**Background**

Our survey service inspects runways and taxiways at night, between the last flight and the first. Surface and subsurface are now surveyed in separate passes, which rarely fit into one closure. We need an airport pavement inspection vehicle: battery-powered, self-driving and wheeled, carrying cameras and a ground radar that work in the same pass. We will build 20 a year for our own crews.

**Goals**

- Photograph a strip at least 1 m wide so that 1 mm cracks show, and measure its profile.
- Sound the layers beneath over at least 1 m of width, in lines no more than 125 mm apart, with the antennas no more than 50 mm above the pavement.
- Survey at 15 km/h or faster, for 8 hours a charge at an average load of 700 W.
- Turn round within a 4 m circle and shift sideways to the next strip.
- Climb a 10 % ramp and hold on it.
- Keep 100 mm clear of the ground in transit.
- If it fails on a runway, be towed or lifted away with flat batteries.
- Let two people take the radar off without tools.

**Constraints**

- It travels in a closed trailer with room for 3.5 x 1.7 x 1.8 m (length, width, height) and 600 kg.
- Outdoor use from -10 to 45 °C, in rain and spray.
- From full speed it stops within 10 m, even if its power fails. Stop controls are within reach on both sides and by radio, to IEC 60204-1.
- It shows vehicles behind it, by night, which way it will turn.
- Our chargers serve 51.2 V batteries.
- It carries our two satellite survey antennas, which have 5/8-11 UNC sockets, at least 700 mm apart.
- The maker is a special-vehicle builder with machining, casting, forming, welding, moulding, composites, printing, electronics and finishing, in house or at regular suppliers.

**Design reasoning**

**What one night asks of the wheels and batteries**

1. *Loads.* I plan on 450 kg, so 4,410 N, or 1,100 N a wheel. A 10 % ramp takes 440 N and rolling about 90 N. On 410 mm tyres that is 530 x 0.205 / 4 = 27 N m a wheel.

2. *Batteries.* Two 51.2 V, 80 Ah lithium iron phosphate packs hold 8.19 kWh and weigh 74 kg. Lead-acid at about 35 Wh/kg would weigh 234 kg and bring the vehicle to 610 kg, over the limit. The packs sit low between the axles and slide out sideways.

**Turning within 4 m without scrubbing**

3. *Four steered, driven wheels,* on 700 mm track and 1,100 mm wheelbase. Front steering at 35° would sweep a circle of more than 5 m. Skid steering needs 880 x 0.55 / 0.35 x 0.205 = 284 N m a wheel at a grip of 0.8; my drives peak at 100. With the wheels turned 58°, the vehicle sweeps 3.3 m. At 90° it moves sideways.

4. *Steering.* The axis passes through the tyre. Turning at standstill takes about 0.8 x 1,100 x 0.06 = 53 N m; a hollow 100:1 strain wave reducer gives 137. Peak drive puts 488 N on the ground, 0.573 m below its output: 280 N m of tilt; a wheel that slides sideways, with 880 N, gives 504. Its own crossed rollers should carry about 580, to be confirmed with the supplier, so there is no separate slewing bearing yet. Kerb shocks of about 800 exceed that: unless he allows them as rare peaks, one must go in. Eight M5 screws hold 8 x 9,000 x 0.15 x 0.036 = 389 N m by friction, against a 333 N m peak. The wheel cable runs down the bore, and a lug stops the turn at ±100° before the cable winds up.

5. *Suspension.* Each wheel slides on four 16 mm rods, 22 mm up and 20 mm down. A 200 mm swing arm would turn the odometer's pick-up by 0.21 rad over that travel, a false 43 mm of distance.

6. *Drive.* A 28 N m, 400 rpm gear motor drives a 24:36 toothed belt: 42 N m at 267 rpm, about 20 km/h; belt losses leave some 40 N m. In line with the axle, its 278 mm beyond half a tyre would reach 363 mm from the steering axis, and the battery bay's wall stands at 316. So it lies above the tyre. The belt guard still sweeps 311 mm, which leaves 5 mm.

**Holding the antennas 39 mm above the pavement**

7. *Place.* Twelve antennas at 100 mm pitch span 1,100 mm. Only 530 mm lies between the tyres, and the 478 mm strip between the steering circles holds the batteries. The radar therefore trails behind, in a 1,500 mm pod. Fixed to the hull it would move 22 + 42 x 630 / 1,100 = 46 mm with the suspension and strike the ground. It runs on four omni wheels instead, and its rods float ±48 mm.

8. *Lift.* Two Tr16x4 screws travel 235 mm. The first 48 take up the float and the other 187 lift the pod. The thread rises at only 5.2° and should lock itself, so there is no brake; shaking in transit is to be tested. The rods are 31.75 mm S355 tube with a 25.4 mm bore.

**Seeing pavement instead of its own nose**

9. *Mast.* The line-scan camera looks down 600 mm ahead of the nose. Two leaning aluminium frames, 25.4 and 19 mm thick, are joined by the base below and the head plate above. Braking then partly pushes and pulls them, where a single leaning plate would only bend. Laser and profile camera share one bar on edge and cannot tilt against each other. Odometer pulses trigger the cameras.

10. *Satellite antennas* stand on two rear posts, 822 mm apart.

**Stopping it and clearing the runway**

11. *Stops.* Two mushroom buttons and a radio receiver open one safety relay. The drives then brake with 4 x 100 / 0.205 = 1,950 N: about 4 m from 20 km/h. Without power, the motor brakes and two rear parking brakes give 232 N m, or 1,130 N: 6.1 m, about 7 with their closing time.

12. *Recovery.* A key switch releases all ten brakes, if need be from a 24 V battery at the charge socket. Four pads under the bay take jacks, forks or shackles.

**Skeleton and skin**

13. The frame is welded from 38.1 x 3.18 mm S235 square tube. Panels of 1.9 mm 5052 aluminium hang on it and come off for access.

**Making 20 a year**

- Frame tubes: sawn square and drilled in a jig. The wall is too thin to tap, so threads are rivet nuts.
- Panels: laser-cut and bent at 2.5 mm inside radius; edges that hands meet are broken by 0.3 mm.
- Steering housings, collars and necks: turned in two chuckings, so each carries its seats at its ends.
- Fork plates, yokes and bridges: milled from plate; arms and stop rings laser-cut.
- Pod shells: vacuum-formed ASA with 4° draft, since 20 pairs do not fill an injection mould.
- Steering and column caps, lamp housings and hub covers: PA12 printed from powder; arrow lenses printed in resin.
- Bought: wheels, motors, reducers, dampers, brakes, batteries, drives, computers, sensors and the radar's sampling unit. The controller, antenna and arrow boards are our own.

**Cables**

- Each wheel's cable runs in a free loop of 110 mm radius between its gland and the steering bore.
- Looms are tied to two rails above the electronics tray.
- The radar cable hangs in a loop ahead of the left lift rod and ends in a plug on the pod.

**Assembly and service**

1. Weld and coat the frame; screw on belly and battery bay.
2. Build the wheel modules on the bench, lift them in from below and bolt them from above.
3. Slide in the packs, lower the electronics tray and lay the looms.
4. Add end panels, sides, then the hood, shimmed to its 1.5 mm of play a side.
5. Add lidar brackets, through the openings of the vent hatches, then those hatches, side bands and bay doors.
6. Bolt on beam and columns, bring up the pod, plug it in and pin it to its rods.
7. Bolt on the mast and close the lids.

For service, a pack comes out behind its door after two screws and its plugs, and a jack bolt tensions each belt.

**Check against the brief**

- Photographs and profile: to be tested. 4,096 pixels over 1 m give 0.24 mm each.
- Radar width, line spacing, height: met, 1.10 m against 1, 102 mm at most against 125, 39 mm against 50.
- Speed: met, 18 km/h, to which the navigation computer holds it for the sake of stopping; the drives would reach 20.
- 8 hours at 700 W: met, 5.6 of 8.19 kWh. Steady 20 km/h may take 900 W, or 7.2 kWh, which is nearly all that the packs should give in daily use; to be tested.
- Turning circle and sideways travel: met, 3.3 m of 4, and ±95°.
- Ramp: met, 27 of 40 N m; the brakes hold 1,130 N against 440.
- Ground clearance: met at ride height, 137 mm under the hub covers and 187 under the raised pod. With suspension and pod both fully tilted, the pod keeps 104 mm less the tyres' squash; to be tested. More than 4 mm of squash misses the 100, and the lift's travel must then grow by what is lacking; the rod guides must rise as much, since the raised foot pins come within 2 mm of them.
- Recovery with flat batteries: met, with an outside 24 V battery.
- Radar off without tools: met, two pins and one plug; the pod weighs about 23 kg.
- Trailer: met, 3,080 x 1,500 x 1,608 mm in 3,500 x 1,700 x 1,800. Mass 450 kg of 600 by estimate, to be weighed.
- Temperature, rain and spray: to be tested.
- Stopping: met by calculation, 7 m without power on the level. Down a 10 % ramp 20 km/h would take about 11 m, so the navigation computer holds it to 15 km/h wherever the inertial unit reads a descent of more than 3 %: 450 x 4.17² / 2 / (1,130 - 440) = 5.7 m, about 6.5 with the closing time. It is some metres down the ramp before it has slowed, so it drives nowhere faster than 18 km/h: 450 x 5² / 2 / (1,130 - 440) = 8.2 m, about 9.5 with the closing time. That leaves 5 % for an estimated mass and closing time, so the 10 m aren't shown on the ramp: both must be measured, and stronger parking brakes fitted if they fall short. The speed limits are software, which isn't in the model yet. Wet pavement to be tested.
- Stop controls: met, both sides and radio, stop category 1.
- Turn signals: met. Further out, the lift columns would stand in front of the two amber arrows and hide most of their heads from straight behind, so both lamps sit below the console, between the columns. There the arrows end 198 mm from the middle, while the columns begin at 350 and reach 305 mm farther back: 152 / 305 = 0.50, so each arrow shows whole up to 26° to its own side, and farther to the other. The console leaves room for heads 87 mm high; at 50 m that is 6 minutes of arc, and letters are read at 5.
- 51.2 V and satellite antennas: met, 822 mm apart against 700.
- 20 a year: not costed.

Still open:

- If one of the pod's omni wheels snags at peak wheel torque, the nearer rod takes 1,950 x 1,039 / 764 = 2,650 N. At mid-float that is 323 MPa, against a yield of 355. At full droop the lever grows from 226 to 272 mm, which makes 389 MPa, and the rod would bend. So the controller must hold the drives to 80 N m a wheel while the pod is down: 2,120 N and 311 MPa at full droop. Braking keeps its 100 N m. This covers the drives' push only: at 15 km/h the robot carries 3.9 kJ, and at the 1,760 N of drag that the rod bears at full droop it would need 2.2 m to stop. A pod wheel that catches at speed still bends the rod, so before release the feet need a joint that gives way first.
- The 5 mm between belt guard and bay leaves no room for a bent guard. The guard must be drawn in round the motor pulley, inboard of the gearbox's screw heads: its radius there is 56 mm, and the pulley's flanges reach only 34.

design.py (build123d, millimetres) builds the pieces and their assembly, and ends with product, the parts list, where each made piece names the folder of its shop programs. Part 1 of 7:

FILE: design.py
"""Airport pavement inspection robot: four steered, sprung and driven wheels, a camera mast ahead and a ground radar pod behind."""

import math

from build123d import *


# Stock
THIN, SKIN, BAY_T, THICK = 1.52, 1.9, 2.28, 3.04
P5, P6, P10, P13, P16, P19, P25, P32 = 4.76, 6.35, 9.53, 12.7, 15.88, 19.05, 25.4, 31.75
BOARD_T, BOARD_R = 1.6, 3
SEAM = 0.3  # each edge of a welded corner stands back by this
EDGE_BREAK, RELIEF_L = 0.3, 10  # on cut edges that a hand meets; it isn't drawn on the shorter edges of bend reliefs
PITCH = {3: 0.5, 4: 0.7, 5: 0.8, 6: 1, 8: 1.25, 10: 1.5, 12: 1.75}
CLEAR = {3: 3.4, 4: 4.5, 5: 5.5, 6: 6.6, 8: 9, 10: 11}
LOOSE = {4: 5.2, 5: 6.8, 6: 7.5}  # screw holes that lie across bends or welds
CLINCH_HOLE, RIVET_HOLE = {3: 4.2, 4: 5.4, 6: 8.7}, {5: 7, 6: 9, 8: 11}  # for clinch nuts in sheet and countersunk rivet nuts in tube
DOWEL_D, DOWEL_L, DOWEL_PRESS, DOWEL_SLIP, LEAD_IN = 6, 20, 5.98, 6.03, 0.6
SHIM_T = THIN  # play on each side of the hood and the head's shell, which shims take up once they are on

# Wheels
TRACK, WHEELBASE = 700, 1100
TYRE_D, TYRE_W, KNOB_H, KNOBS = 410, 170, 5, 20  # 16x6.50-8
RIM_SEAT, RIM_D, RIM_W, RIM_WEB, WHEEL_PCD = 203, 232, 140, 10, 100
AXLE_Z = TYRE_D / 2
STEER_RANGE, STEER_STOP, BUMP, REBOUND = 95, 100, 22, 20

# Frame
TUBE, TUBE_WALL, TUBE_R = 38.1, 3.175, 4
FLOOR_Z, DECK_Z, HULL_X = 600, 878, 510
RAIL_X, FRAME_TOP = HULL_X - TUBE / 2, FLOOR_Z + TUBE
CROSS_L = 2 * (HULL_X - TUBE)
UPPER_RAIL_X, UPPER_CROSS_L = RAIL_X - SHIM_T, CROSS_L - 2 * SHIM_T
BAY_CROSS_Y, AXLE_CROSS_Y, END_CROSS_Y = 255, 421, 679
UPPER_CROSS_Y = (-800, 745, 850)
END_SCREW_X, BAY_SCREW_X, TRAY_SCREW_X = (-400, -150, 150, 400), (-380, -130, 130, 380), 240
BELLY_SCREW_Y, SIDE_SCREW_Y, HOOD_SCREW_Y = (-560, 0, 560), (-679, -470, 470, 679), (-600, -120, 120, 600)
SIDE_SCREW_Z, POST_SCREW_Z, HOOD_SCREW_Z = FLOOR_Z + TUBE / 2, 810, 852
PAD_W, PAD_L, PAD_PCD = 180, 280, 134
OUTRIGGER_X, RISER_X, RISER_Y, RISER_L = 110, 60, 798, 160

# Hull: sizes are to the inside of the skin
REAR_Y, REAR_X, CORNER_Y, REAR_KNEE_Z, REAR_FOOT_Y = -923, 475, -887, 700, -713
FRONT_Y, FRONT_KNEE_Z, FRONT_FOOT_Y = 903, 698, 725
BELLY_Y, DECK_REAR_Y, DECK_FRONT_Y = 660, -780, 830
TONGUE_X, TONGUE_Y = 185, -800
CONSOLE_X, CONSOLE_Y, CONSOLE_Z = 188, -882, 826
BUTTON_X, DISPLAY_X, DISPLAY_W, DISPLAY_H = (-125, -63, -1), 96, 80, 30
LAMP_X, LAMP_Z, LAMP_W, LAMP_H, LAMP_DEPTH, PANE_T = 116, 764, 198, 120, 30, 3  # below the console, where the lift columns don't hide the arrows
LED_PITCH, LED_D, ARROW_W, ARROW_H, ARROW_PLUG = 21, 19, 174, 92, (-52, -31)
NOSE_X, NOSE_OUT, NOSE_CAMERA_Z = 188, 16, 807
ISOLATOR, GAUGE, CHARGE_PORT = (-229, 842), (-300, 846), (-265, 775)  # as seen from ahead
FLAP_W, FLAP_H, FLAP_BASE, FLAP_HINGE = 108, 80, 1.5, (37, 3.4)
RATING_PLATE, RATING_PLATE_AT = (122, 68), (563, 677)
HATCH_X, HATCH_W, HATCH_H, FAN = 348, 270, 176, 80
VENT_Y, DUCT_L, DUCT_W, DUCT_H, FILTER_T, FAN_PITCH = -35, 234, 86, 24, 6, 71.5
OUTLET_Y, OUTLET_SLOTS, OUTLET_PITCH, OUTLET_SLOT = -68, 12, 13, (8, 62)
PULL_W, PULL_H, LATCH_X, LATCH_GRIP = 118, 26, 44, 22
BAND_Z0, BAND_Z1, BAND_X, BAND_END_X, BAND_MID_Y, BAND_REAR_Y = 714, 863, 560, 533, 240, -873
CLEAT, CLEAT_Y, CLEAT_SCREW_Z = P16, (-760, -440, 440, 720), (740, 815)
CLEAT_X = HULL_X + SKIN + CLEAT / 2
SIDE_TOP_Z, CAMERA_Y, CAMERA_Z, MARKER_Y = 839, 10, 788, -790
LIDAR_X, LIDAR_Y, LIDAR_Z, LIDAR_D, LIDAR_H = 612, 815, 628, 103, 80
LIDAR_SCREW_Y = (LIDAR_Y - 36, LIDAR_Y + 36)
LIDAR_BOX_X, LIDAR_BOX_W, LIDAR_BOX_KNEE = 672, 100, ((576, 862), (672, 764))
BAY_X, BAY_Y, BAY_Z, DOOR_X, DOOR_TOP, DOOR_FOOT_X = 440, 232, 212, 420, 710, 528
DOOR_GAP, DOOR_PIVOT, DOOR_SCREW_X, HINGE_W, HINGE_PIN, KEEPER_Y = 2, (380, 226), (448, 512), 22, 8, (-20, 20)
DOOR_Y = BAY_Y + BAY_T + DOOR_GAP
STAY_EYE, STAY_PIN, STAY_W, STAY_PIN_D, STAY_PLAY = (465, 470), (DOOR_PIVOT[0], 480), 18, 6, 0.5  # on the door and in the bay, as (x, z)
JACK_PAD_X, JACK_PAD_D, TOW_HOLE, TOW_HOLE_Y = 318, 90, 18, 25
BATTERY_L, BATTERY_W, BATTERY_H, BATTERY_X, BATTERY_RAIL_Y = 390, 370, 200, 215, 200
BATTERY_EAR, EAR_T, RUNNER_T = (BAY_Y - TUBE / 2, 80), 4, 5.5

# Hood and lids
DECK_SEAL, DECK_SEAL_FITTED, SIDE_SEAL_H, SIDE_SEAL_FITTED = (12, 3), 2.2, 4.5, 3
HOOD_REAR_Y, HOOD_FRONT_Y, HOOD_KNEE_Z, HOOD_FOOT_Z = -820, 882, 932, DECK_Z + SKIN + DECK_SEAL_FITTED
ROOF_X, ROOF_Y, ROOF_Z = 420, 335, 1070
SHOULDER_X, SHOULDER_TOP_X, SHOULDER_Z, SHOULDER_FOOT_Y, SHOULDER_KNEE_Y = 525, 435, 1085, 418, 392
HUMP_X, HUMP_Y, HUMP_NOSE_Y, HUMP_NOSE_Z, NOTCH_X, NOTCH_Y = 188, 570, 718, 992, 146, 722
LID_X, LID_Y, LID_Z, CROWN_X, CROWN_Y, CROWN_Z = 404, 331, 1100, 267, 213, 1140
LID_SCREW_X, LID_SCREW_H = 386, 19
GASKET_T, GASKET_FITTED, LID_GASKET_T, LID_GASKET_FITTED, LID_SEAL_H, MAST_SEAL_T = 1.5, 1.2, 5, 3.4, 16, 12
COVER_PIN, COVER_HEAD = 5, 9  # shoulder, as long as it is thick, and head of the screws that lids and bands float on
COVER_PLAY = COVER_PIN - SKIN - GASKET_FITTED
REAR_LID_X, REAR_LID_TOP_X, REAR_LID_Y, REAR_LID_H = 468, 392, -770, 15
REAR_OPENING, REAR_OPENING_Y, REAR_SEAL, LID_SEAL_W = (600, 300), 26, (712, 348), 12
LID_RIBS = {"Upper lid rib": (776, 221), "Lower lid rib": (910, -170)}  # length and place along the slope
PANEL_L, PANEL_H, PANEL_UP, STOP_Y, KEY_Y = 540, 76, 68, 200, -200
BEZEL_D, BEZEL_PCD = 54, 43
BEACON_Y = 490
GNSS_X, WHIP_X, ANTENNA_Y, GNSS_D, GNSS_Z, POST_D, WHIP_TOP = 411, 243, -873, 155, 1204, 31.75, 1580
POST_L, POST_SLOT = GNSS_Z - 4 - (DECK_Z + SKIN + 26), (12, 50)
ROD_ANTENNA_X, ROD_ANTENNA_H = 555, 308

# Mast and head
MAST_Y0, MAST_Y1, MAST_X, MAST_BOLT_Y = 728, 921, 142, (775, 855)
MAST_Z = DECK_Z + P19 + P25
MAST_CABLE, MAST_LEADS, MAST_LEAD_PCD = (-89, 806), (6, 6, 6, 6, 4, 4), 15
HEAD_X, HEAD_Y, HEAD_Z0, HEAD_Z1, HEAD_TOP = 84, 1216, 1425, 1580, 1608
HEAD_BROW_Y, HEAD_TIP_Y, HEAD_CHIN_Y, HEAD_CHIN_Z, HEAD_BELLY_Z = 1520, 1575, 1482, 1300, 1400
HEAD_SCREW_Z, LINE_CAMERA_Y, HEAD_WINDOW_Y = (1440, 1535), 1524, 1350
SURVEY_LAMP_X = 62
HEAD_PANE, HEAD_OPENING = (90, 248, 14), (70, 228, 10)  # width, length and corner radius
OPTICS_Z, OPTICS_L, OPTICS_H, OPTIC_W, LASER_Y, PROFILE_CAMERA_Y = 1562, 272, 76.2, 44, 42, 244  # from the head plate
OPTIC_SCREWS = [(down, side * 14) for down in (20, 60) for side in (-1, 1)]
FRONT_FRAME = ((895, MAST_Z), (1201, HEAD_Z0))  # middle of the plate at its foot and its top, as (y, z)
REAR_FRAME = ((745, MAST_Z), (1184, 1545))
VENT = [(1254, 1526), (1452, 1526), (1476, 1408), (1379, 1408), (1363, 1498), (1254, 1498)]

# Lift beam and columns
BEAM_Y, BEAM_Z, BEAM_X, BEAM_H, BEAM_TIP_H, BEAM_T, WING_ANGLE = -882, 570, 172, 168, 122, P32, 50
BEAM_PLATE_Y = BEAM_Y + BEAM_T / 2 + P13  # its front face
BEAM_BOLTS = [(x, z) for x in (-125, 125) for z in (520, 580)]
COLUMN_X, POD_Y, COLUMN, COLUMN_Z0, COLUMN_Z1, STROKE = 382, -1180, 63.5, 410, 864, 235
PLUG, COLUMN_PAD_W = COLUMN - 2 * TUBE_WALL - 0.45, 57.15
CRADLE_Y = POD_Y + COLUMN / 2 + P13
CRADLE_Z0, CRADLE_Z1, CRADLE_BOLT_Z, CRADLE_BOLT_X = 480, 780, (492, 765), 20
KNOB_Z, PAD_SCREW_Z = 531, (580, 620, 685)
WING_L = (BEAM_Y - CRADLE_Y - P13) / math.sin(math.radians(WING_ANGLE))
LIFT_ROD_D, PISTON_T, BLOCK_Z, BLOCK_H, BUFFER_T, BUFFER_FITTED = 31.75, 12, 718, 50.8, 8, 6
# The rods rest on the nuts only when lifted. On its wheels the pod rides up and down by FLOAT; full bump and rebound move it by 46
FLOAT, NUT_D, NUT_L, LUG_D, LUG_W, LUG_H, PISTON_SCREW = 48, 21.8, 32, 24.8, 8, 12, 20
LINER_D, LINER_WALL, LINER_L, WIPER_D, WIPER_H = 25.3, 1.6, 2 * FLOAT + NUT_L + 2, 41.3, 5
OVERRUN, END_COLLAR_D, END_COLLAR_L = 2, 21, 10
LIFT_ROD_TOP = BLOCK_Z - BUFFER_FITTED - PISTON_T - (STROKE - FLOAT)
NUT_TOP = LIFT_ROD_TOP - FLOAT
THREAD_END_Z = NUT_TOP - NUT_L - OVERRUN
COUPLING_PIN_Z, COLUMN_WAY_Z, LIFT_BEARING_D, LIFT_BEARING_SEAT, ROD_GUIDE_BORE = (BLOCK_Z + 23, BLOCK_Z + 39), 835, 32, 32.02, 32.1
COUPLING_SLOT_L, COUPLING_SLOT_W = 6, 4.5

# Radar pod
POD_L, POD_W, POD_R, POD_Z0, POD_KNEE_Z, POD_RIM_Z = 1500, 372, 58, 25, 68, 96
POD_DECK_Z, POD_RIDGE_Z, POD_BLEND, BASE_WALL, COVER_WALL = 94, 160, 14, 3, 3.5
FOOT_PEDESTAL, END_PEDESTAL, ABSORBER_T, POD_SEAL_T = 69.85, 50.8, 25, 3
POD_TOP_Z, POD_END_Z = POD_DECK_Z + FOOT_PEDESTAL + COVER_WALL, POD_DECK_Z + END_PEDESTAL + COVER_WALL
POD_SCREW_X, POD_SCREW_Z, POD_DRAFT = (530, 550, 570), 83, 4
FOOT, FOOT_TOP, FOOT_EDGE, FOOT_T, FOOT_BOLT_X, FOOT_BOLT_Y = 110, 38, 3, 5, 45, 20
POD_GASKET_T, POD_GASKET_FITTED, FOOT_SLEEVE_D, SPACER_D, SPACER_SPIGOT = 2, 1.5, 10, 30, 16
FOOT_Z = POD_TOP_Z + POD_GASKET_FITTED
POD_PITCH, PIVOT_H, PIVOT_BORE, PIVOT_BALL, PIVOT_D, PIVOT_SEAT, PIVOT_W, PIVOT_RING_W = 6, 10.5, 15, 22, 26, 25.97, 12, 9  # ISO 12240-1, GE 15
PEG_D, PEG_H, PEG_NECK, PEG_FLANGE, FOOT_BORE, ROD_PIN_D, ROD_PIN_H = 25.1, 59, 18.6, 31, 20.5, 8, 10
CUSHION_T, CUSHION_FITTED = 5, 4.2
PEG_SEAT = P19 + CUSHION_FITTED + 2
LIFT_ROD_Z = FOOT_Z + PEG_SEAT
LIFT_ROD_L = LIFT_ROD_TOP - LIFT_ROD_Z
BRACKET_X, BRACKET_W, BRACKET_Z, HANDLE_SPAN = 657, 50, 173, 132
POD_WHEEL_D, POD_WHEEL_Y = 127, 262
PLANE_X, POD_RIB_Y, POD_RIB_H, SAMPLER_L = BRACKET_X + 30, 158, 38.1, 330
RADAR_SOCKET_X, RADAR_SOCKET_Y = -353, 65.5
ANTENNA_PITCH, ANTENNA_W, ANTENNA_ROW_Y, ANTENNA_GAP, ANTENNA_FEED_Y = 200, 140, 75, 50, -54

# Steering unit: heights are above the reducer's seat
SEAT_Z, HOUSING_D, HOUSING_RING, SPIGOT_D, HOUSING_H = FRAME_TOP - 40, 150, 40, 118, 82
REDUCER_OD = 147  # flange diameter
REDUCER_FT = 11  # flange thickness
REDUCER_PCD = 132  # flange bolt circle
REDUCER_N = 12  # flange screws
REDUCER_HOLE = 5.5  # flange screw holes
REDUCER_BODY = 115  # body diameter below and above the flange, h7 below
REDUCER_DEPTH = 32.5  # body below the seat
REDUCER_OUTZ = 25  # output face above the seat
REDUCER_L = 65.5  # length of the hollow shaft, which is the length over all
REDUCER_BORE = 36  # free bore for cables
REDUCER_SHAFT = 44  # shaft diameter at the output
REDUCER_OUTD = 97  # output face diameter
REDUCER_OPCD = 72  # output bolt circle
OUTPUT_PIN_HOLE = 6.4  # room for the two pins, which stand in tapped holes; the pilot centres the neck
REDUCER_ON = 12  # output threads
REDUCER_OM = 5  # output thread
REDUCER_IND = 54  # input end diameter, h7
REDUCER_IPCD = 45  # input bolt circle
REDUCER_IM = 4  # input threads, six, for a pulley or rotor
INPUT_H = REDUCER_L - REDUCER_OUTZ - 1
STATOR_D, STATOR_H, STACK, ROTOR_BORE, CAP_PCD, CAP_H = 100, 55, 15, 62, 109, 121
COLLAR_H, NECK_D, NECK_PCD, NECK_PILOT, NECK_HOLE_Z, NECK_HOLE = 30, 90, 68, 44, 530, (23, 36)
NECK_DOWEL_PCD, STOP_LUG_W, STOP_LUG_R = 54, 16, 53.5
BORE_SEAL_D, BORE_SEAL_T, WHEEL_CABLE_D, WHEEL_CABLE_V = 38, 8, 14, -6
BORE_SEAL_Z = SEAT_Z - REDUCER_OUTZ - 3 - BORE_SEAL_T

# Wheel module: u runs outboard from the steering axis, v toward the bay, h up from the axle
BRIDGE_Z, BRIDGE_U, BRIDGE_V = 494, 102, 50
GUIDE_U, GUIDE_V, GUIDE_D, SLEEVE_D, SLEEVE_Z = 127, 75, 16, 28, 386
YOKE_BOLTS, YOKE_DOWELS, BRACKET_BOLTS = [(73, -40), (73, 40)], [(92, -38), (92, 38)], [(89, -13), (89, 13)]
FORK_H, FORK_BAR, FORK_V, FORK_BOSS, ROD_SOCKET, ROD_L = 147, 28, 92, 42, 22, 170
FORK_U = GUIDE_U + P32 / 2
SLEEVE_SEAT, ROD_SEAT, KEY_W, KEYWAY_H = 24.02, 15.94, 8, 3.3
DAMPER_L, EYE_W, SPRING_SEAT, SPRING_L, SPRING_D, SPRING_WIRE = 158, 14, 26, 94, 42, 5.5
UPPER_EYE_Z = BRIDGE_Z + 1.5 * P19
AXLE_D, AXLE_IN, AXLE_OUT, AXLE_LEAD = 25, -192, 180, (0.3, 2)
KEYS = {"Pulley key": (-167, 40), "Hub key": (0, 56), "Parallel key": (164, 25)}  # place and length
BEARING_D, BEARING_SEAT, BEARING_W, ARM_PCD, HUB_L = 52, 51.985, 15, 68, 60
ARM_DOWEL_DEPTH, KEYED_HUB_D, HUB_SPACER_D, HUB_SPACER_T = 11, 42, 33, THICK
BELT_PITCH, BELT_TEETH, BELT_W, BELT_U, WHEEL_TEETH, PINION_TEETH = 8, 110, 30, -175, 36, 24
BELT_CENTRES, BELT_ANGLE, GEARBOX, GEARBOX_PCD = 319.6, 56, 90, 90
WASHER_D, WASHER_BORE, WASHER_T = 12, 6.4, 1.6  # ISO 7089 M6, over the motor arm's slots
MOTOR_V, MOTOR_H = BELT_CENTRES * math.cos(math.radians(BELT_ANGLE)), BELT_CENTRES * math.sin(math.radians(BELT_ANGLE))
JACK_H, JACK_BOLT_V, JACK_BOLT_L = MOTOR_H - GEARBOX / 2 - 16, (-15, 15), 35
GUARD_R, GUARD_DEPTH, GUARD_POSTS = 56, 50, [(143, 212), (172, 144), (130, 78), (53, 78)]
BOX_V0, BOX_V1, BOX_POST_L, BOX_TOP, BOX_SILL, BOX_FOOT = 106, 243, 35, 548, 418, 316
BOX_U, BOX_POSTS = FORK_U + P10 + BOX_POST_L, [(v, BOX_FOOT + 14 - AXLE_Z) for v in (BOX_V0 + 14, BOX_V1 - 14)]
BRAKE_COVER_R, BRAKE_COVER_H, ODOMETER_COVER_R, ODOMETER_COVER_H, COVER_U = 68, 82, 52, 56, 190
BRAKE_PCD, BOX_WAY_Z = 112, 522

# Electronics tray: length, width and height of each kind of unit, and its places
TRAY_X, TRAY_Y, TRAY_SPINE_X = 465, 395, 245
TRAY_Z = FRAME_TOP + P5
WHEEL_DRIVE_Y, WHEEL_SOCKET_X, CABLE_BRACKET_H, GLAND_D, LOOP_R, LOOP_TOP = 335, 310, 120, 25, 110, 1005
UNITS = {
    "Wheel servo drive": ((140, 90, 45), [(x, y) for y in (-WHEEL_DRIVE_Y, WHEEL_DRIVE_Y) for x in (-365, 365)]),
    "Steering servo drive": ((110, 72, 35), [(x, y) for y in (-560, 560) for x in (-160, 160)]),
    "Navigation computer": ((230, 170, 80), [(-320, 110)]),
    "Recording computer": ((230, 170, 95), [(-320, -110)]),
    "Converter 24 V": ((200, 98, 42), [(335, 175)]),
    "Converter 12 V": ((160, 98, 38), [(335, -175)]),
    "Main fuse": ((100, 60, 40), [(390, 50)]),
    "Precharge and brake chopper": ((100, 60, 35), [(390, -50)]),
    "Contactor": ((56, 56, 72), [(250, -50), (250, 50)]),
    "Bus block": ((60, 180, 40), [(130, 0)]),
    "Inertial unit": ((56, 48, 26), [(-120, 0)]),
    "Safety relay": ((45, 120, 105), [(-135, -355)]),
    "Precharge timer": ((70, 36, 60), [(130, 175)]),
    "Brake release relay": ((120, 70, 45), [(-60, 175)]),
    "Stop relay": ((70, 45, 80), [(140, -330), (130, -175)]),
    "Trigger and light driver": ((120, 70, 35), [(-60, -175)]),
    "Braking resistor": ((240, 60, 30), [(0, 650)]),
    "Lift driver": ((90, 60, 28), [(0, -650)]),
    "GNSS receiver": ((130, 90, 40), [(0, -450)]),
    "Network switch": ((140, 96, 36), [(0, 300)]),
    "Radio router": ((120, 84, 32), [(0, 450)]),
    "Radio stop receiver": ((100, 60, 35), [(-150, -650)]),
}
CONTROLLER_Y, CONTROLLER_L, CONTROLLER_W, STANDOFF_H = -325, 130, 90, 10
CONTROLLER_PLUGS = {name: (x, y) for y, row in ((36, {"supply": -43, "left arrow": -26, "right arrow": -12, "lamps": 2, "fans": 16, "enable": 30, "trigger": 44}),
                                                 (-36, {"drives": -42, "computer": -25, "left odometer": -6, "right odometer": 13, "console": 37})) for name, x in row.items()}
SOCKET_H, LOOM_X, LOOM_H, LOOM_POST_Y = 8, 210, 135, (-480, 0, 480)

# Cable ways: the hole and the wall of each grommet
HULL_WAY, POD_WAY, SMALL_WAY, BOX_WAY, FLOOR_WAY = 25.5, 16.5, 14, 42, 70
GROMMETS = {"Hull grommet": (HULL_WAY, SKIN), "Small grommet": (SMALL_WAY, TUBE_WALL), "Motor box grommet": (BOX_WAY, THIN),
            "Belly grommet": (FLOOR_WAY, SKIN), "Tray grommet": (FLOOR_WAY, P5)}

X, Y, Z = Vector(1, 0, 0), Vector(0, 1, 0), Vector(0, 0, 1)
SIDES = (-1, 1)


# ---------------------------------------------------------------- features


def on(origin, normal=Z, across=None):
    """A work plane."""
    normal = Vector(normal).normalized()
    return Plane(origin=origin, z_dir=normal, x_dir=across or (X if abs(normal.X) < 1e-6 else Z.cross(normal)))


def side_plane(x):
    """Sketches on it are drawn in (y, z)."""
    return Plane.YZ.offset(x)


def ring(diameter, count, start=0):
    return [tuple(Vector(diameter / 2, 0).rotate(Axis.Z, start + 360 * k / count))[:2] for k in range(count)]


def corners(dx, dy):
    return [(a * dx, b * dy) for a in SIDES for b in SIDES]


def mirrored(half):
    """A closed outline from its half on the +x side."""
    return [*half, *[(-p[0], *p[1:]) for p in reversed(half)]]


def outline(points, radius=0):
    """A polygon with rounded corners."""
    area = sum(a[0] * b[1] - a[1] * b[0] for a, b in zip(points, points[1:] + points[:1]))
    with BuildSketch() as sketch:
        Polygon(*(points if area > 0 else points[::-1]), align=None)
        if radius:
            fillet(sketch.vertices(), radius)
    return sketch.sketch


def rectangle(x0, y0, x1, y1, radius=0):
    return outline([(x0, y0), (x1, y0), (x1, y1), (x0, y1)], radius)


def centred(length, width, radius=0, at=(0, 0)):
    return rectangle(at[0] - length / 2, at[1] - width / 2, at[0] + length / 2, at[1] + width / 2, radius)


def discs(diameter, places=((0, 0),)):
    with BuildSketch() as sketch:
        with Locations(*places):
            Circle(diameter / 2)
    return sketch.sketch


def oval(length, width, at=(0, 0), rotation=0):
    with BuildSketch() as sketch:
        with Locations(at):
            SlotOverall(length, width, rotation)
    return sketch.sketch


def hexagon(flats):
    return outline(ring(flats / math.cos(math.pi / 6), 6))


def pad(sketch, start, end, plane=Plane.XY, mode=Mode.ADD):
    """Extrudes a sketch between two heights over a plane."""
    extrude(plane.offset(start) * sketch, amount=end - start, dir=plane.z_dir, mode=mode)


def pocket(sketch, start, end, plane=Plane.XY):
    pad(sketch, start, end, plane, Mode.SUBTRACT)


def pierce(sketch, plane=Plane.XY, thickness=SKIN):
    """Cuts through the sheet that lies on a plane."""
    pocket(sketch, -0.5, thickness + 0.5, plane)


def tap(size, places, depth, plane, run_out=4):
    """Blind threads below a plane, with the tap drill run_out pitches deeper."""
    pocket(discs(size, places), -depth, 0, plane)
    pocket(discs(round(size - PITCH[size] + 0.01, 1), places), -depth - run_out * PITCH[size], -depth, plane)


def rivet_holes(size, places, plane, wall=TUBE_WALL):
    """Countersunk holes for rivet nuts, through the wall below a plane."""
    with Locations(*[plane.location * Pos(*place) for place in places]):
        CounterSinkHole(RIVET_HOLE[size] / 2, RIVET_HOLE[size] / 2 + 1, wall + 1, 90)


def lead_in(diameter, places, plane, size=LEAD_IN):
    """Chamfers the mouths of bores below a plane."""
    with Locations(*[plane.location * Pos(*place) for place in places]):
        Cone(diameter / 2 - 0.1, diameter / 2 + size, size + 0.1, align=(Align.CENTER, Align.CENTER, Align.MAX), mode=Mode.SUBTRACT)


def turned(profile, mode=Mode.ADD):
    """Revolves a profile of (diameter, z) about z."""
    revolve(Plane.XZ * outline([(d / 2, z) for d, z in profile]), Axis.Z, mode=mode)


def sleeve(outer, inner, start, end, mode=Mode.ADD):
    turned([(inner, start), (outer, start), (outer, end), (inner, end)], mode)


def square_tube(size, start, end, plane=Plane.XY, wall=TUBE_WALL):
    pad(centred(size, size, TUBE_R), start, end, plane)
    pocket(centred(size - 2 * wall, size - 2 * wall, max(0, TUBE_R - wall)), start, end, plane)


def fold(facets, outward, thickness=SKIN):
    """Sheet metal on the outside of plane facets. Each facet is a flange bent from the first one before it with which it shares
    an edge, at an inside radius of 1.3 thicknesses; the other shared edges are corner seams. outward is the first facet's outside."""
    radius, loops, normals, back, bends = round(1.3 * thickness, 1), [], [], {}, []
    edges = lambda loop: list(zip(loop, loop[1:] + loop[:1]))
    normal = lambda loop: sum((a.cross(b) for a, b in edges(loop)), Vector()).normalized()
    shared = lambda loop, other: [(j, k) for j, e in enumerate(edges(loop)) for k, f in enumerate(edges(other)) if e == f[::-1]]
    for n, facet in enumerate(facets):
        loop = [Vector(p) for p in facet]
        if not (any(shared(loop, other) for other in loops) if loops else normal(loop).dot(Vector(outward)) > 0):
            loop.reverse()
        for count, (m, j, k) in enumerate((m, j, k) for m, other in enumerate(loops) for j, k in shared(loop, other)):
            back[n, j] = back[m, k] = SEAM
            if count == 0:
                a, b = edges(loops[m])[k]
                angle = math.atan2(normals[m].cross(normal(loop)).dot((b - a).normalized()), normals[m].dot(normal(loop)))
                reach = radius if angle > 0 else -radius - thickness
                back[n, j] = back[m, k] = reach * math.tan(angle / 2)
                bends.append((m, k, n, j, angle, reach))
        loops.append(loop)
        normals.append(normal(loop))
    flats = []
    for n, loop in enumerate(loops):
        lines = [(a + normals[n].cross(way := (b - a).normalized()) * back.get((n, j), 0), way) for j, (a, b) in enumerate(edges(loop))]
        flats.append([p + d * ((q - p).cross(e).dot(normals[n]) / d.cross(e).dot(normals[n])) for (p, d), (q, e) in zip(lines[-1:] + lines, lines)])
    walls = [Solid.extrude(Face(Wire.make_polygon(flat)), up * thickness) for flat, up in zip(flats, normals)]
    for m, k, n, j, angle, reach in bends:
        (a, b), (d, c) = edges(flats[m])[k], edges(flats[n])[j]
        way, up = (b - a).normalized(), normals[m] * thickness
        relief = [thickness * any((f, (e + step) % len(flats[f])) in back for f, e, step in ((m, k, end), (n, j, -end))) for end in SIDES]
        a, b = a + way * (max(0, (c - a).dot(way)) + relief[0]), b + way * (min(0, (d - b).dot(way)) - relief[1])
        section = Face(Wire.make_polygon([a, b, b + up, a + up]))
        walls.append(Solid.revolve(section, abs(math.degrees(angle)), Axis(a - normals[m] * reach, way if angle > 0 else -way)))
    add(walls[0].fuse(*walls[1:], tol=1e-5) if bends else walls[0])


def cut_edges(sheet, outward, shortest=RELIEF_L):
    """The outline and the windows of a sheet, across its bends, on each side that faces one of these ways: every edge with the normals of skin and cut."""
    beside = {}
    for face in sheet.faces():
        for edge in face.edges():
            beside.setdefault(edge, []).append(face)
    skin = [max(sheet.faces().filter_by(GeomType.PLANE), key=lambda face: face.area * face.normal_at().dot(way)) for way in outward]
    for face in skin:
        for edge in face.edges():
            other = next(f for f in beside[edge] if f != face)
            up, out = face.normal_at(edge @ 0.5), other.normal_at(edge @ 0.5)
            if up.dot(out) > 0.999:
                skin += [other] * (other not in skin)
            elif edge.length > shortest and not edge.is_closed:
                yield edge, up, out


def break_edges(sheet, size, *outward):
    """Chamfers the cut edges on the sides that show in any copy. A size of 0 leaves the sheet as the laser cuts it."""
    if size:
        chamfer([edge for edge, _, _ in cut_edges(sheet, outward)], size)


def break_runs(sheet, size, *outward, shortest=RELIEF_L, seam=None):
    """The same for an outline with small steps at its bends or bosses: each chamfer ends with its straight or its arc. Edges in the plane of a seam are left."""
    if size:
        wedges = []
        for edge, up, out in cut_edges(sheet, outward, shortest):
            if seam and seam.contains(edge @ 0.5):
                continue
            section = Face(Wire.make_polygon([edge @ 0.5 + (up * a + out * b) * size for a, b in ((1, 1), (1, -2), (-2, 1))]))
            if edge.geom_type == GeomType.LINE:
                wedges.append(Solid.extrude(section.translate(edge @ 0 - edge @ 0.5), edge @ 1 - edge @ 0))
            else:
                axis, angle = Axis(edge.arc_center, edge.normal()), math.degrees(edge.length / edge.radius)
                wedges.append(Solid.revolve(section.rotate(axis, -angle / 2), angle, axis))
        add(wedges, mode=Mode.SUBTRACT)


def break_holes(size, diameter, places, plane):
    """The same for open holes below a plane."""
    if size:
        lead_in(diameter, places, plane, size)


def ramp(value, start, end):
    """The straight line through the pairs start and end, at value."""
    return start[1] + (value - start[0]) * (end[1] - start[1]) / (end[0] - start[0])


def slope_plane(a, b):
    """The plane through two (y, z) points, with its origin midway, x along x, and y running from a to b."""
    a, b = Vector(0, *a), Vector(0, *b)
    return on((a + b) / 2, X.cross(b - a))


REAR_FACE, FRONT_FACE, DECK, UNDERSIDE = on(Y * REAR_Y, -Y), on(Y * FRONT_Y, Y, -X), on(Z * DECK_Z), on(Z * FLOOR_Z, -Z, -X)
REAR_RAMP, FRONT_RAMP = ((REAR_FOOT_Y, FLOOR_Z), (REAR_Y, REAR_KNEE_Z)), ((FRONT_Y, FRONT_KNEE_Z), (FRONT_FOOT_Y, FLOOR_Z))
REAR_SLOPE = slope_plane(*REAR_RAMP)
FRONT_SLOPE = on(slope_plane(*FRONT_RAMP).origin, slope_plane(*FRONT_RAMP).z_dir, -X)
NOSE_FACE, NOSE_SLOPE = FRONT_FACE.offset(NOSE_OUT), FRONT_SLOPE.offset(NOSE_OUT)
HULL_GROMMET = on((0, TONGUE_Y - 25, ramp(TONGUE_Y - 25, *REAR_RAMP)), REAR_SLOPE.z_dir)
CONSOLE = slope_plane((REAR_Y, CONSOLE_Z), (CONSOLE_Y, DECK_Z))
HOOD_REAR_RAMP, HOOD_FRONT_RAMP = ((HOOD_REAR_Y, HOOD_KNEE_Z), (-ROOF_Y, ROOF_Z)), ((ROOF_Y, ROOF_Z), (HOOD_FRONT_Y, HOOD_KNEE_Z))
HOOD_REAR_SLOPE, HOOD_FRONT_SLOPE = slope_plane(*HOOD_REAR_RAMP), slope_plane(*HOOD_FRONT_RAMP)
SHOULDER_WAY = Vector(SHOULDER_TOP_X - SHOULDER_X, 0, SHOULDER_Z - HOOD_KNEE_Z).normalized()
SHOULDER_SLOPE = on(Vector(SHOULDER_X, 0, HOOD_KNEE_Z) + SHOULDER_WAY * PANEL_UP, Y.cross(SHOULDER_WAY), Y)
DOOR_Z = BAY_Z - BAY_T - DOOR_GAP
DOOR_FACE = on((ramp(625, (DOOR_Z, DOOR_FOOT_X), (DOOR_TOP, BAND_X)), 0, 625), (DOOR_TOP - DOOR_Z, 0, DOOR_FOOT_X - BAND_X), Y)
LIDAR_BOX_SLOPE = on((632, 0, ramp(632, *LIDAR_BOX_KNEE)), (LIDAR_BOX_KNEE[0][1] - LIDAR_BOX_KNEE[1][1], 0, LIDAR_BOX_KNEE[1][0] - LIDAR_BOX_KNEE[0][0]), Y)
POD_WALL = on((0, POD_W / 2 - (POD_RIM_Z - POD_SCREW_Z) * math.tan(math.radians(POD_DRAFT)), POD_SCREW_Z), Y.rotate(Axis.X, -POD_DRAFT))
HATCH_SCREWS, FAN_SCREWS = corners(HATCH_W / 2 - 8, HATCH_H / 2 - 8), [(side * FAN_PITCH / 2, VENT_Y + side * FAN_PITCH / 2) for side in SIDES]
LAMP_SCREWS, ARROW_SCREWS = corners(LAMP_W / 2 - 6, LAMP_H / 2 - 6), [(-70, -40), (-70, 40), (76, -40), (76, 40)]
ARROW_LEDS = [(72 - LED_PITCH * k, 0) for k in range(8)] + [(68 - 14 * k, side * (6 + 14 * k)) for side in SIDES for k in (1, 2)]
PANEL_SCREWS, GAUGE_SCREWS = [(-90, 0), (90, 0)], corners(32, 18)
ARM_DOWELS, BEZEL_SCREWS = ring(ARM_PCD, 2, 90), ring(BEZEL_PCD, 4, 45)
CABLE_BRACKET_SCREWS = [(side * 11, BAY_CROSS_Y - WHEEL_DRIVE_Y) for side in SIDES]
TRAY_NUT_X = [side * x for side in SIDES for x in (TRAY_SCREW_X, *[WHEEL_SOCKET_X + x for x, _ in CABLE_BRACKET_SCREWS])]
TUBE_TOP, TUBE_BOTTOM, TUBE_SIDE = (on(way * (TUBE / 2), way) for way in (Z, -Z, X))
LOOM_POSTS = [(side * LOOM_X, y) for side in SIDES for y in LOOM_POST_Y]
POD_SCREWS = [(side * x, 0) for side in SIDES for x in POD_SCREW_X]
ANTENNA_POSTS = [(x, 58) for x in (-292, -100, 100, 292)] + [(x, -58) for x in (-250, 250)]
ANTENNA_PLACES = [Rot(0, 0, turn) * Pos(50 + side * (1.5 * ANTENNA_PITCH + 1), -ANTENNA_ROW_Y) for turn in (0, 180) for side in SIDES]
PLANE_NUTS = [tuple((place * Pos(*post)).position)[:2] for place in ANTENNA_PLACES for post in ANTENNA_POSTS]
ANTENNA_FEEDS = [tuple((place * Pos(k * ANTENNA_PITCH, ANTENNA_FEED_Y)).position)[:2] for place in ANTENNA_PLACES for k in (-1, 0, 1)]


# ---------------------------------------------------------------- frame


def make_lower_rail():
    with BuildPart() as rail:
        square_tube(TUBE, -END_CROSS_Y - TUBE / 2, END_CROSS_Y + TUBE / 2, Plane.XZ)
        rivet_holes(5, [(0, y) for y in BELLY_SCREW_Y], TUBE_BOTTOM)
        rivet_holes(5, [(y, 0) for y in SIDE_SCREW_Y + KEEPER_Y], TUBE_SIDE)
    return rail.part


def upper_rail(side):
    with BuildPart() as rail:
        square_tube(TUBE, -UPPER_CROSS_Y[2] - TUBE / 2, -UPPER_CROSS_Y[0] + TUBE / 2, Plane.XZ)
        rivet_holes(5, [(y, HOOD_SCREW_Z - DECK_Z + TUBE / 2) for y in HOOD_SCREW_Y], on(X * side * (TUBE / 2), X * side))
    return rail.part


def make_upper_rail_left():
    return upper_rail(-1)


def make_upper_rail_right():
    return upper_rail(1)


def cross_tube(length):
    with BuildPart() as tube:
        square_tube(TUBE, -length / 2, length / 2, Plane.YZ)
        pocket(discs(3.5), -TUBE / 2, 0)  # vent
    return tube.part


def make_cross_tube():
    return cross_tube(CROSS_L)


def make_upper_cross_tube():
    return cross_tube(UPPER_CROSS_L)


def end_cross_tube(length):
    with BuildPart() as tube:
        square_tube(TUBE, -length / 2, length / 2, Plane.YZ)
        rivet_holes(5, [(x, 0) for x in END_SCREW_X], TUBE_BOTTOM)
    return tube.part


def make_end_cross_tube():
    return end_cross_tube(CROSS_L)


def make_upper_end_tube():
    return end_cross_tube(UPPER_CROSS_L)


def make_bay_cross_tube():
    with BuildPart() as tube:
        square_tube(TUBE, -CROSS_L / 2, CROSS_L / 2, Plane.YZ)
        rivet_holes(6, [(x, 0) for x in BAY_SCREW_X], TUBE_BOTTOM)
        rivet_holes(5, [(x, 0) for x in TRAY_NUT_X], TUBE_TOP)
    return tube.part


def make_frame_post():
    with BuildPart() as post:
        square_tube(TUBE, 0, DECK_Z - TUBE - FRAME_TOP)
        rivet_holes(5, [(0, POST_SCREW_Z - FRAME_TOP)], TUBE_SIDE)  # a vent in the four middle posts
    return post.part


def make_outrigger():
    with BuildPart() as tube:
        square_tube(TUBE, 0, -END_CROSS_Y - TUBE / 2 - BEAM_PLATE_Y, Plane.XZ)
        pocket(discs(3.5, [(0, -120)]), -TUBE / 2, 0)  # vent
    return tube.part


def make_beam_plate():
    with BuildPart() as plate:
        pad(rectangle(-145, 505 - BEAM_Z, 145, FRAME_TOP - BEAM_Z, 6), 0, P13)
        pierce(discs(84), thickness=P13)
        pierce(discs(CLEAR[8], [(x, z - BEAM_Z) for x, z in BEAM_BOLTS]), thickness=P13)
    return plate.part


def make_lidar_hanger():
    with BuildPart() as plate:  # carries a lidar corner from the upper rail; welded on its inner side and its edges
        pad(rectangle(-50, CLEAT_SCREW_Z[0] - 16, 50, DECK_Z - TUBE, 2), 0, P6)
        pierce(discs(6.6, [(y - LIDAR_Y, z) for y in LIDAR_SCREW_Y for z in CLEAT_SCREW_Z]), thickness=P6)
        pierce(discs(HULL_WAY + 12, [(0, CAMERA_Z)]), thickness=P6)
    return plate.part


def make_steering_pad():
    with BuildPart() as plate:
        pad(centred(PAD_W, PAD_L, 10), 0, P13)
        pierce(discs(SPIGOT_D + 0.5), thickness=P13)
        pierce(discs(CLEAR[8], ring(PAD_PCD, 6, 30)), thickness=P13)
        pierce(discs(DOWEL_D + 0.2, [(-PAD_PCD / 2, 0)]), thickness=P13)
        pierce(rectangle(0, -9, HOUSING_D / 2 - 3, 9, 5), thickness=P13)  # the motor's lead passes here as the module goes in
    return plate.part


def make_mast_riser():
    with BuildPart() as bar:
        pad(centred(P25, RISER_L), 0, P19)
        pierce(discs(8, [(0, y - RISER_Y) for y in MAST_BOLT_Y]), thickness=P19)
    return bar.part


def unit_feet(length, at=(0, 0)):
    return [(at[0] + side * (length / 2 + 7), at[1]) for side in SIDES]


def make_electronics_tray():
    half = [(TRAY_SPINE_X, -END_CROSS_Y - 15), (TRAY_SPINE_X, -TRAY_Y), (TRAY_X, -TRAY_Y), (TRAY_X, TRAY_Y), (TRAY_SPINE_X, TRAY_Y), (TRAY_SPINE_X, END_CROSS_Y + 15)]
    with BuildPart() as tray:
        pad(outline(mirrored(half), 8), 0, P5)
        pierce(discs(FLOOR_WAY), thickness=P5)
        pierce(discs(LOOSE[5], [(x, end * BAY_CROSS_Y) for end in SIDES for x in TRAY_NUT_X]), thickness=P5)
        pierce(discs(CLINCH_HOLE[6], LOOM_POSTS), thickness=P5)
        pierce(discs(4, [foot for size, places in UNITS.values() for at in places for foot in unit_feet(size[0], at)]), thickness=P5)
        pierce(discs(3, [(x, y + CONTROLLER_Y) for x, y in corners(CONTROLLER_L / 2 - 5, CONTROLLER_W / 2 - 5)]), thickness=P5)
    return tray.part


def make_loom_rail():
    with BuildPart() as rail:
        pad(centred(36, 1000, 5), 0, THICK)
        pierce(discs(LOOSE[6], [(0, y) for y in LOOM_POST_Y]), thickness=THICK)
        pierce(discs(7, [(side * 10, y) for side in SIDES for y in range(-420, 421, 120)]), thickness=THICK)  # for cable ties
    return rail.part


def make_cable_bracket():
    with BuildPart() as bracket:  # holds a wheel's cable in a gland above its plug, where the free loop begins
        fold(strip([(-92, 0), (-52, 0), (-52, CABLE_BRACKET_H), (22, CABLE_BRACKET_H)], 20), Z, THICK)
        pierce(discs(LOOSE[5], CABLE_BRACKET_SCREWS), thickness=THICK)
        pierce(discs(GLAND_D + 0.3), on(Z * CABLE_BRACKET_H), THICK)
    return bracket.part


# ---------------------------------------------------------------- hull and battery bay


def make_belly(edge_break=EDGE_BREAK):
    x, y, tongue = HULL_X - 0.5, BELLY_Y - 0.5, TONGUE_X - 0.5
    floor = [(tongue, REAR_FOOT_Y), (tongue, -y), (x, -y), (x, y)]
    skid = [(tongue, REAR_FOOT_Y, FLOOR_Z), (tongue, TONGUE_Y + 1, ramp(TONGUE_Y + 1, *REAR_RAMP))]
    with BuildPart() as belly:
        fold([[(*p, FLOOR_Z) for p in mirrored(floor)], mirrored(skid)], -Z)
        for side in SIDES:
            pocket(rectangle(side * OUTRIGGER_X - 21, TONGUE_Y - 10, side * OUTRIGGER_X + 21, REAR_FOOT_Y + 8), FLOOR_Z - 5, REAR_KNEE_Z)
        pierce(discs(HOUSING_D + 3, corners(TRACK / 2, WHEELBASE / 2)), UNDERSIDE)
        pierce(discs(FLOOR_WAY), UNDERSIDE)
        pierce(discs(LOOSE[5], [(side * RAIL_X, y) for side in SIDES for y in BELLY_SCREW_Y] + [(x, -END_CROSS_Y) for x in END_SCREW_X[1:3]]), UNDERSIDE)
        pierce(discs(LOOSE[6], [(x, side * BAY_CROSS_Y) for side in SIDES for x in BAY_SCREW_X]), UNDERSIDE)
        for k in range(OUTLET_SLOTS):  # the cooling air leaves here, in the lee of the beam
            pierce(centred(*OUTLET_SLOT, 3, (OUTLET_PITCH * (k - (OUTLET_SLOTS - 1) / 2), OUTLET_Y)), REAR_SLOPE)
        break_edges(belly.part, edge_break, -Z)
    return belly.part


def make_outlet_filter():
    with BuildPart() as mat:
        pad(centred(OUTLET_SLOTS * OUTLET_PITCH + 12, OUTLET_SLOT[1] + 16, 4), 0, FILTER_T)
    return mat.part


def make_housing_seal():
    with BuildPart() as seal:  # grips the steering housing where it passes the belly
        sleeve(HOUSING_D + 26, HOUSING_D - 0.6, 0, GASKET_T)
    return seal.part


def hatch_openings(slope):
    for side in SIDES:
        pierce(centred(HATCH_W - 32, HATCH_H - 16, 8, (side * HATCH_X, 0)), slope)
        pierce(discs(CLINCH_HOLE[4], [(side * HATCH_X + x, y) for x, y in HATCH_SCREWS]), slope)


def make_rear_panel(edge_break=EDGE_BREAK):
    knee, top = (REAR_X, REAR_Y, REAR_KNEE_Z), (REAR_X, REAR_Y, DECK_Z)
    corner_knee, corner_top = (HULL_X, CORNER_Y, ramp(CORNER_Y, *REAR_RAMP)), (HULL_X, CORNER_Y, DECK_Z)
    foot, corner = (HULL_X, REAR_FOOT_Y, FLOOR_Z), [knee, top, corner_top, corner_knee]
    with BuildPart() as panel:
        fold([mirrored([knee, top]), mirrored([top, corner_top, (HULL_X - 1, DECK_REAR_Y, DECK_Z)]), mirrored([knee, corner_knee, foot]),
              mirrored([foot, (HULL_X, -BELLY_Y, FLOOR_Z)]), corner, [(-x, y, z) for x, y, z in corner]], -Y)
        notch = REAR_SLOPE.to_local_coords(Vector(0, TONGUE_Y, ramp(TONGUE_Y, *REAR_RAMP))).Y
        pocket(rectangle(-TONGUE_X, -200, TONGUE_X, notch), -40, 10, REAR_SLOPE)
        pocket(rectangle(-CONSOLE_X, REAR_Y - 5, CONSOLE_X, CONSOLE_Y), CONSOLE_Z, DECK_Z + 5)
        hatch_openings(REAR_SLOPE)
        pierce(discs(HULL_WAY), HULL_GROMMET)  # for the lift and radar cables
        pierce(discs(12.3, [(0, CAMERA_Z)]), REAR_FACE)
        pierce(discs(LOOSE[5], [(x, UPPER_CROSS_Y[0]) for x in END_SCREW_X]), DECK)
        pierce(discs(LOOSE[5], [(x, -END_CROSS_Y) for x in END_SCREW_X[::3]]), UNDERSIDE)
        for side in SIDES:
            pierce(centred(LAMP_W - 18, LAMP_H - 22, 4, (side * LAMP_X, LAMP_Z)), REAR_FACE)
            pierce(discs(CLEAR[3], [(side * LAMP_X + x, LAMP_Z + z) for x, z in LAMP_SCREWS]), REAR_FACE)
            pierce(discs(12.3, [(side * WHIP_X, ANTENNA_Y)]), DECK)
            pierce(discs(HULL_WAY, [(side * GNSS_X, ANTENNA_Y)]), DECK)
            pierce(discs(CLEAR[5], [(side * GNSS_X + x, ANTENNA_Y + y) for x, y in ring(72, 3, 90)]), DECK)
        break_edges(panel.part, edge_break, -Y)
    return panel.part


def make_console(edge_break=EDGE_BREAK):
    x = CONSOLE_X - SKIN - 0.1
    low, high = (x, REAR_Y, CONSOLE_Z), (x, CONSOLE_Y, DECK_Z)
    with BuildPart() as console:
        fold([mirrored([low, high])], CONSOLE.z_dir)
        pierce(discs(22.3, [(x, 4) for x in BUTTON_X]), CONSOLE)  # IEC 60947-5-1
        pierce(centred(DISPLAY_W + 0.4, DISPLAY_H + 0.4, 1, (DISPLAY_X, 4)), CONSOLE)
        break_edges(console.part, edge_break, CONSOLE.z_dir)
    return console.part


def make_console_cheek():
    with BuildPart() as cheek:
        pad(outline([(-SKIN, 0), (0, 0), (CONSOLE_Y - REAR_Y, DECK_Z - CONSOLE_Z), (CONSOLE_Y - REAR_Y, DECK_Z + SKIN - CONSOLE_Z), (-SKIN, DECK_Z + SKIN - CONSOLE_Z)]), 0, SKIN)
    return cheek.part

def make_front_panel(edge_break=EDGE_BREAK):
    knee, top, foot = (HULL_X, FRONT_Y, FRONT_KNEE_Z), (HULL_X, FRONT_Y, DECK_Z), (HULL_X, FRONT_FOOT_Y, FLOOR_Z)
    with BuildPart() as panel:
        fold([mirrored([knee, top]), mirrored([top, (HULL_X - 1, DECK_FRONT_Y, DECK_Z)]), mirrored([knee, foot]), mirrored([foot, (HULL_X, BELLY_Y, FLOOR_Z)])], Y)
        hatch_openings(FRONT_SLOPE)
        pierce(rectangle(-RISER_X - 20, DECK_FRONT_Y - 10, RISER_X + 20, RISER_Y + RISER_L / 2 + 6, 3), DECK)
        pierce(discs(LOOSE[5], [(x, UPPER_CROSS_Y[2]) for x in END_SCREW_X[::3]]), DECK)
        pierce(discs(LOOSE[5], [(x, END_CROSS_Y) for x in END_SCREW_X]), UNDERSIDE)
        pierce(discs(40, [(0, NOSE_CAMERA_Z)]), FRONT_FACE)
        pierce(discs(22.3, [ISOLATOR, CHARGE_PORT]), FRONT_FACE)
        pierce(centred(45, 17, 1, GAUGE), FRONT_FACE)
        pierce(discs(3.6, [(GAUGE[0] + x, GAUGE[1] + z) for x, z in GAUGE_SCREWS]), FRONT_FACE)
        break_runs(panel.part, edge_break, Y)
    return panel.part


def nose_profile():
    """(y, z) of the nose's skin, from its top edge on the front panel round to its bottom edge."""
    toe = NOSE_SLOPE.from_local_coords((0, -72))
    knee_z = ramp(FRONT_Y + NOSE_OUT, (toe.Y, toe.Z), (NOSE_SLOPE.origin.Y, NOSE_SLOPE.origin.Z))
    return [(HOOD_FRONT_Y + 3, DECK_Z + P19 - SKIN - 0.5), (FRONT_Y + NOSE_OUT, DECK_Z + P19 - SKIN - 0.5), (FRONT_Y + NOSE_OUT, knee_z), (toe.Y, toe.Z)]


def strip(profile, half_width):
    """Facets of a strip that follows a profile of (y, z)."""
    return [mirrored([(half_width, *a), (half_width, *b)]) for a, b in zip(profile, profile[1:])]


def make_nose(edge_break=EDGE_BREAK):
    with BuildPart() as nose:
        fold(strip(nose_profile(), NOSE_X), Z)
        pierce(discs(12.3, [(0, NOSE_CAMERA_Z)]), NOSE_FACE)
        pierce(centred(PULL_W + 0.4, PULL_H + 0.4, 2, (0, 55)), NOSE_SLOPE)
        break_edges(nose.part, edge_break, Y)
    return nose.part


def make_nose_cheek(edge_break=EDGE_BREAK):
    skin = FRONT_SLOPE.offset(SKIN)
    toe, profile = skin.from_local_coords((0, -72)), nose_profile()
    knee = (FRONT_Y + SKIN, ramp(FRONT_Y + SKIN, (toe.Y, toe.Z), (skin.origin.Y, skin.origin.Z)))
    with BuildPart() as cheek:
        pad(outline([*profile, (toe.Y, toe.Z), knee, (FRONT_Y + SKIN, DECK_Z + SKIN), (profile[0][0], DECK_Z + SKIN)]), 0, SKIN)
        break_edges(cheek.part, edge_break, Z, -Z)
    return cheek.part


def make_side_panel(edge_break=EDGE_BREAK):
    edge = [(REAR_FOOT_Y, FLOOR_Z - SKIN), (FRONT_FOOT_Y, FLOOR_Z - SKIN), (FRONT_Y + SKIN, FRONT_KNEE_Z - 1), (FRONT_Y + SKIN, DECK_Z + SKIN),
            (HOOD_FRONT_Y + 1, DECK_Z + SKIN), (HOOD_FRONT_Y + 1, SIDE_TOP_Z), (HOOD_REAR_Y - 1, SIDE_TOP_Z), (HOOD_REAR_Y - 1, DECK_Z + SKIN),
            (CORNER_Y, DECK_Z + SKIN), (CORNER_Y, ramp(CORNER_Y, *REAR_RAMP) - SKIN)]
    cleats = [(y, z) for y in CLEAT_Y + LIDAR_SCREW_Y for z in CLEAT_SCREW_Z]
    with BuildPart() as panel:
        pad(outline(edge, 1), 0, SKIN)
        pierce(discs(LOOSE[5], [(y, SIDE_SCREW_Z) for y in SIDE_SCREW_Y + KEEPER_Y] + [(end * END_CROSS_Y, POST_SCREW_Z) for end in SIDES] + cleats))
        pierce(discs(HULL_WAY, [(y, CAMERA_Z) for y in (MARKER_Y, CAMERA_Y, LIDAR_Y)]))  # cable ways
        break_edges(panel.part, edge_break, Z, -Z)
    return panel.part


def make_service_hatch():
    with BuildPart() as hatch:
        pad(centred(HATCH_W, HATCH_H, 4), 0, THICK)
        pierce(discs(CLEAR[4], HATCH_SCREWS), thickness=THICK)
        pierce(centred(PULL_W + 0.4, PULL_H + 0.4, 2, (0, 30)), thickness=THICK)
    return hatch.part


def make_vent_hatch():
    with BuildPart() as hatch:
        pad(centred(HATCH_W, HATCH_H, 4), 0, THICK)
        pierce(discs(CLEAR[4], HATCH_SCREWS), thickness=THICK)
        pierce(centred(PULL_W + 0.4, PULL_H + 0.4, 2, (0, 55)), thickness=THICK)
        pierce(discs(CLEAR[4], FAN_SCREWS), thickness=THICK)
        pierce(discs(7, [(12 * i, VENT_Y + 12 * j) for i in range(-9, 10) for j in range(-2, 3)]), thickness=THICK)
    return hatch.part


def make_hatch_gasket():
    with BuildPart() as gasket:
        pad(centred(HATCH_W, HATCH_H, 4), 0, GASKET_T)
        pierce(centred(HATCH_W - 32, HATCH_H - 16, 8))
        pierce(discs(CLEAR[4], HATCH_SCREWS))
    return gasket.part


def make_fan_duct():
    bosses = corners(FAN_PITCH / 2, FAN_PITCH / 2)
    with BuildPart() as duct:  # the fan draws through all of the hatch's holes, and through nothing else
        pad(centred(DUCT_L, DUCT_W, 8), 0, DUCT_H)
        pocket(centred(DUCT_L - 5, DUCT_W - 5, 5.5), 0, DUCT_H - 2.5)
        pad(discs(10.5, bosses), 0, DUCT_H)
        for x, y in corners(1, 14):  # ribs press the filter onto the hatch
            pad(rectangle(x * (FAN / 2 + 4), y - 1, x * (DUCT_L / 2 - 1), y + 1), FILTER_T - 1, DUCT_H)
        pocket(discs(FAN - 4), 0, DUCT_H)
        pocket(discs(4.8, bosses), 0, DUCT_H)
    return duct.part


def make_intake_filter():
    with BuildPart() as mat:
        pad(centred(DUCT_L - 5.2, DUCT_W - 5.2, 5.5), 0, FILTER_T)
        pierce(discs(10.7, corners(FAN_PITCH / 2, FAN_PITCH / 2)), thickness=FILTER_T)
    return mat.part


def make_rating_plate():
    with BuildPart() as plate:
        pad(centred(*RATING_PLATE, 3), 0, THIN)
    return plate.part


def side_band(side, edge_break):
    stations = [(BAND_END_X, BAND_REAR_Y), (BAND_X, -BAND_MID_Y), (BAND_X, BAND_MID_Y), (BAND_END_X + 4, LIDAR_Y - LIDAR_BOX_W / 2 - THICK - 1)]
    path = [(HULL_X + SKIN, BAND_REAR_Y), *stations]
    with BuildPart() as band:
        fold([[(side * a[0], a[1], BAND_Z0), (side * b[0], b[1], BAND_Z0), (side * b[0], b[1], BAND_Z1), (side * a[0], a[1], BAND_Z1)] for a, b in zip(path, path[1:])], -Y)
        pierce(discs(12.3), on((side * BAND_X, CAMERA_Y, CAMERA_Z), X * side))
        pierce(discs(12.3), band_marker_plane(side))
        break_edges(band.part, edge_break, X * side)
    return band.part


def band_marker_plane(side):
    return on((side * ramp(MARKER_Y, (BAND_REAR_Y, BAND_END_X), (-BAND_MID_Y, BAND_X)), MARKER_Y, CAMERA_Z), (side * (-BAND_MID_Y - BAND_REAR_Y), BAND_END_X - BAND_X, 0))


def make_side_band_left(edge_break=EDGE_BREAK):
    return side_band(-1, edge_break)


def make_side_band_right(edge_break=EDGE_BREAK):
    return side_band(1, edge_break)
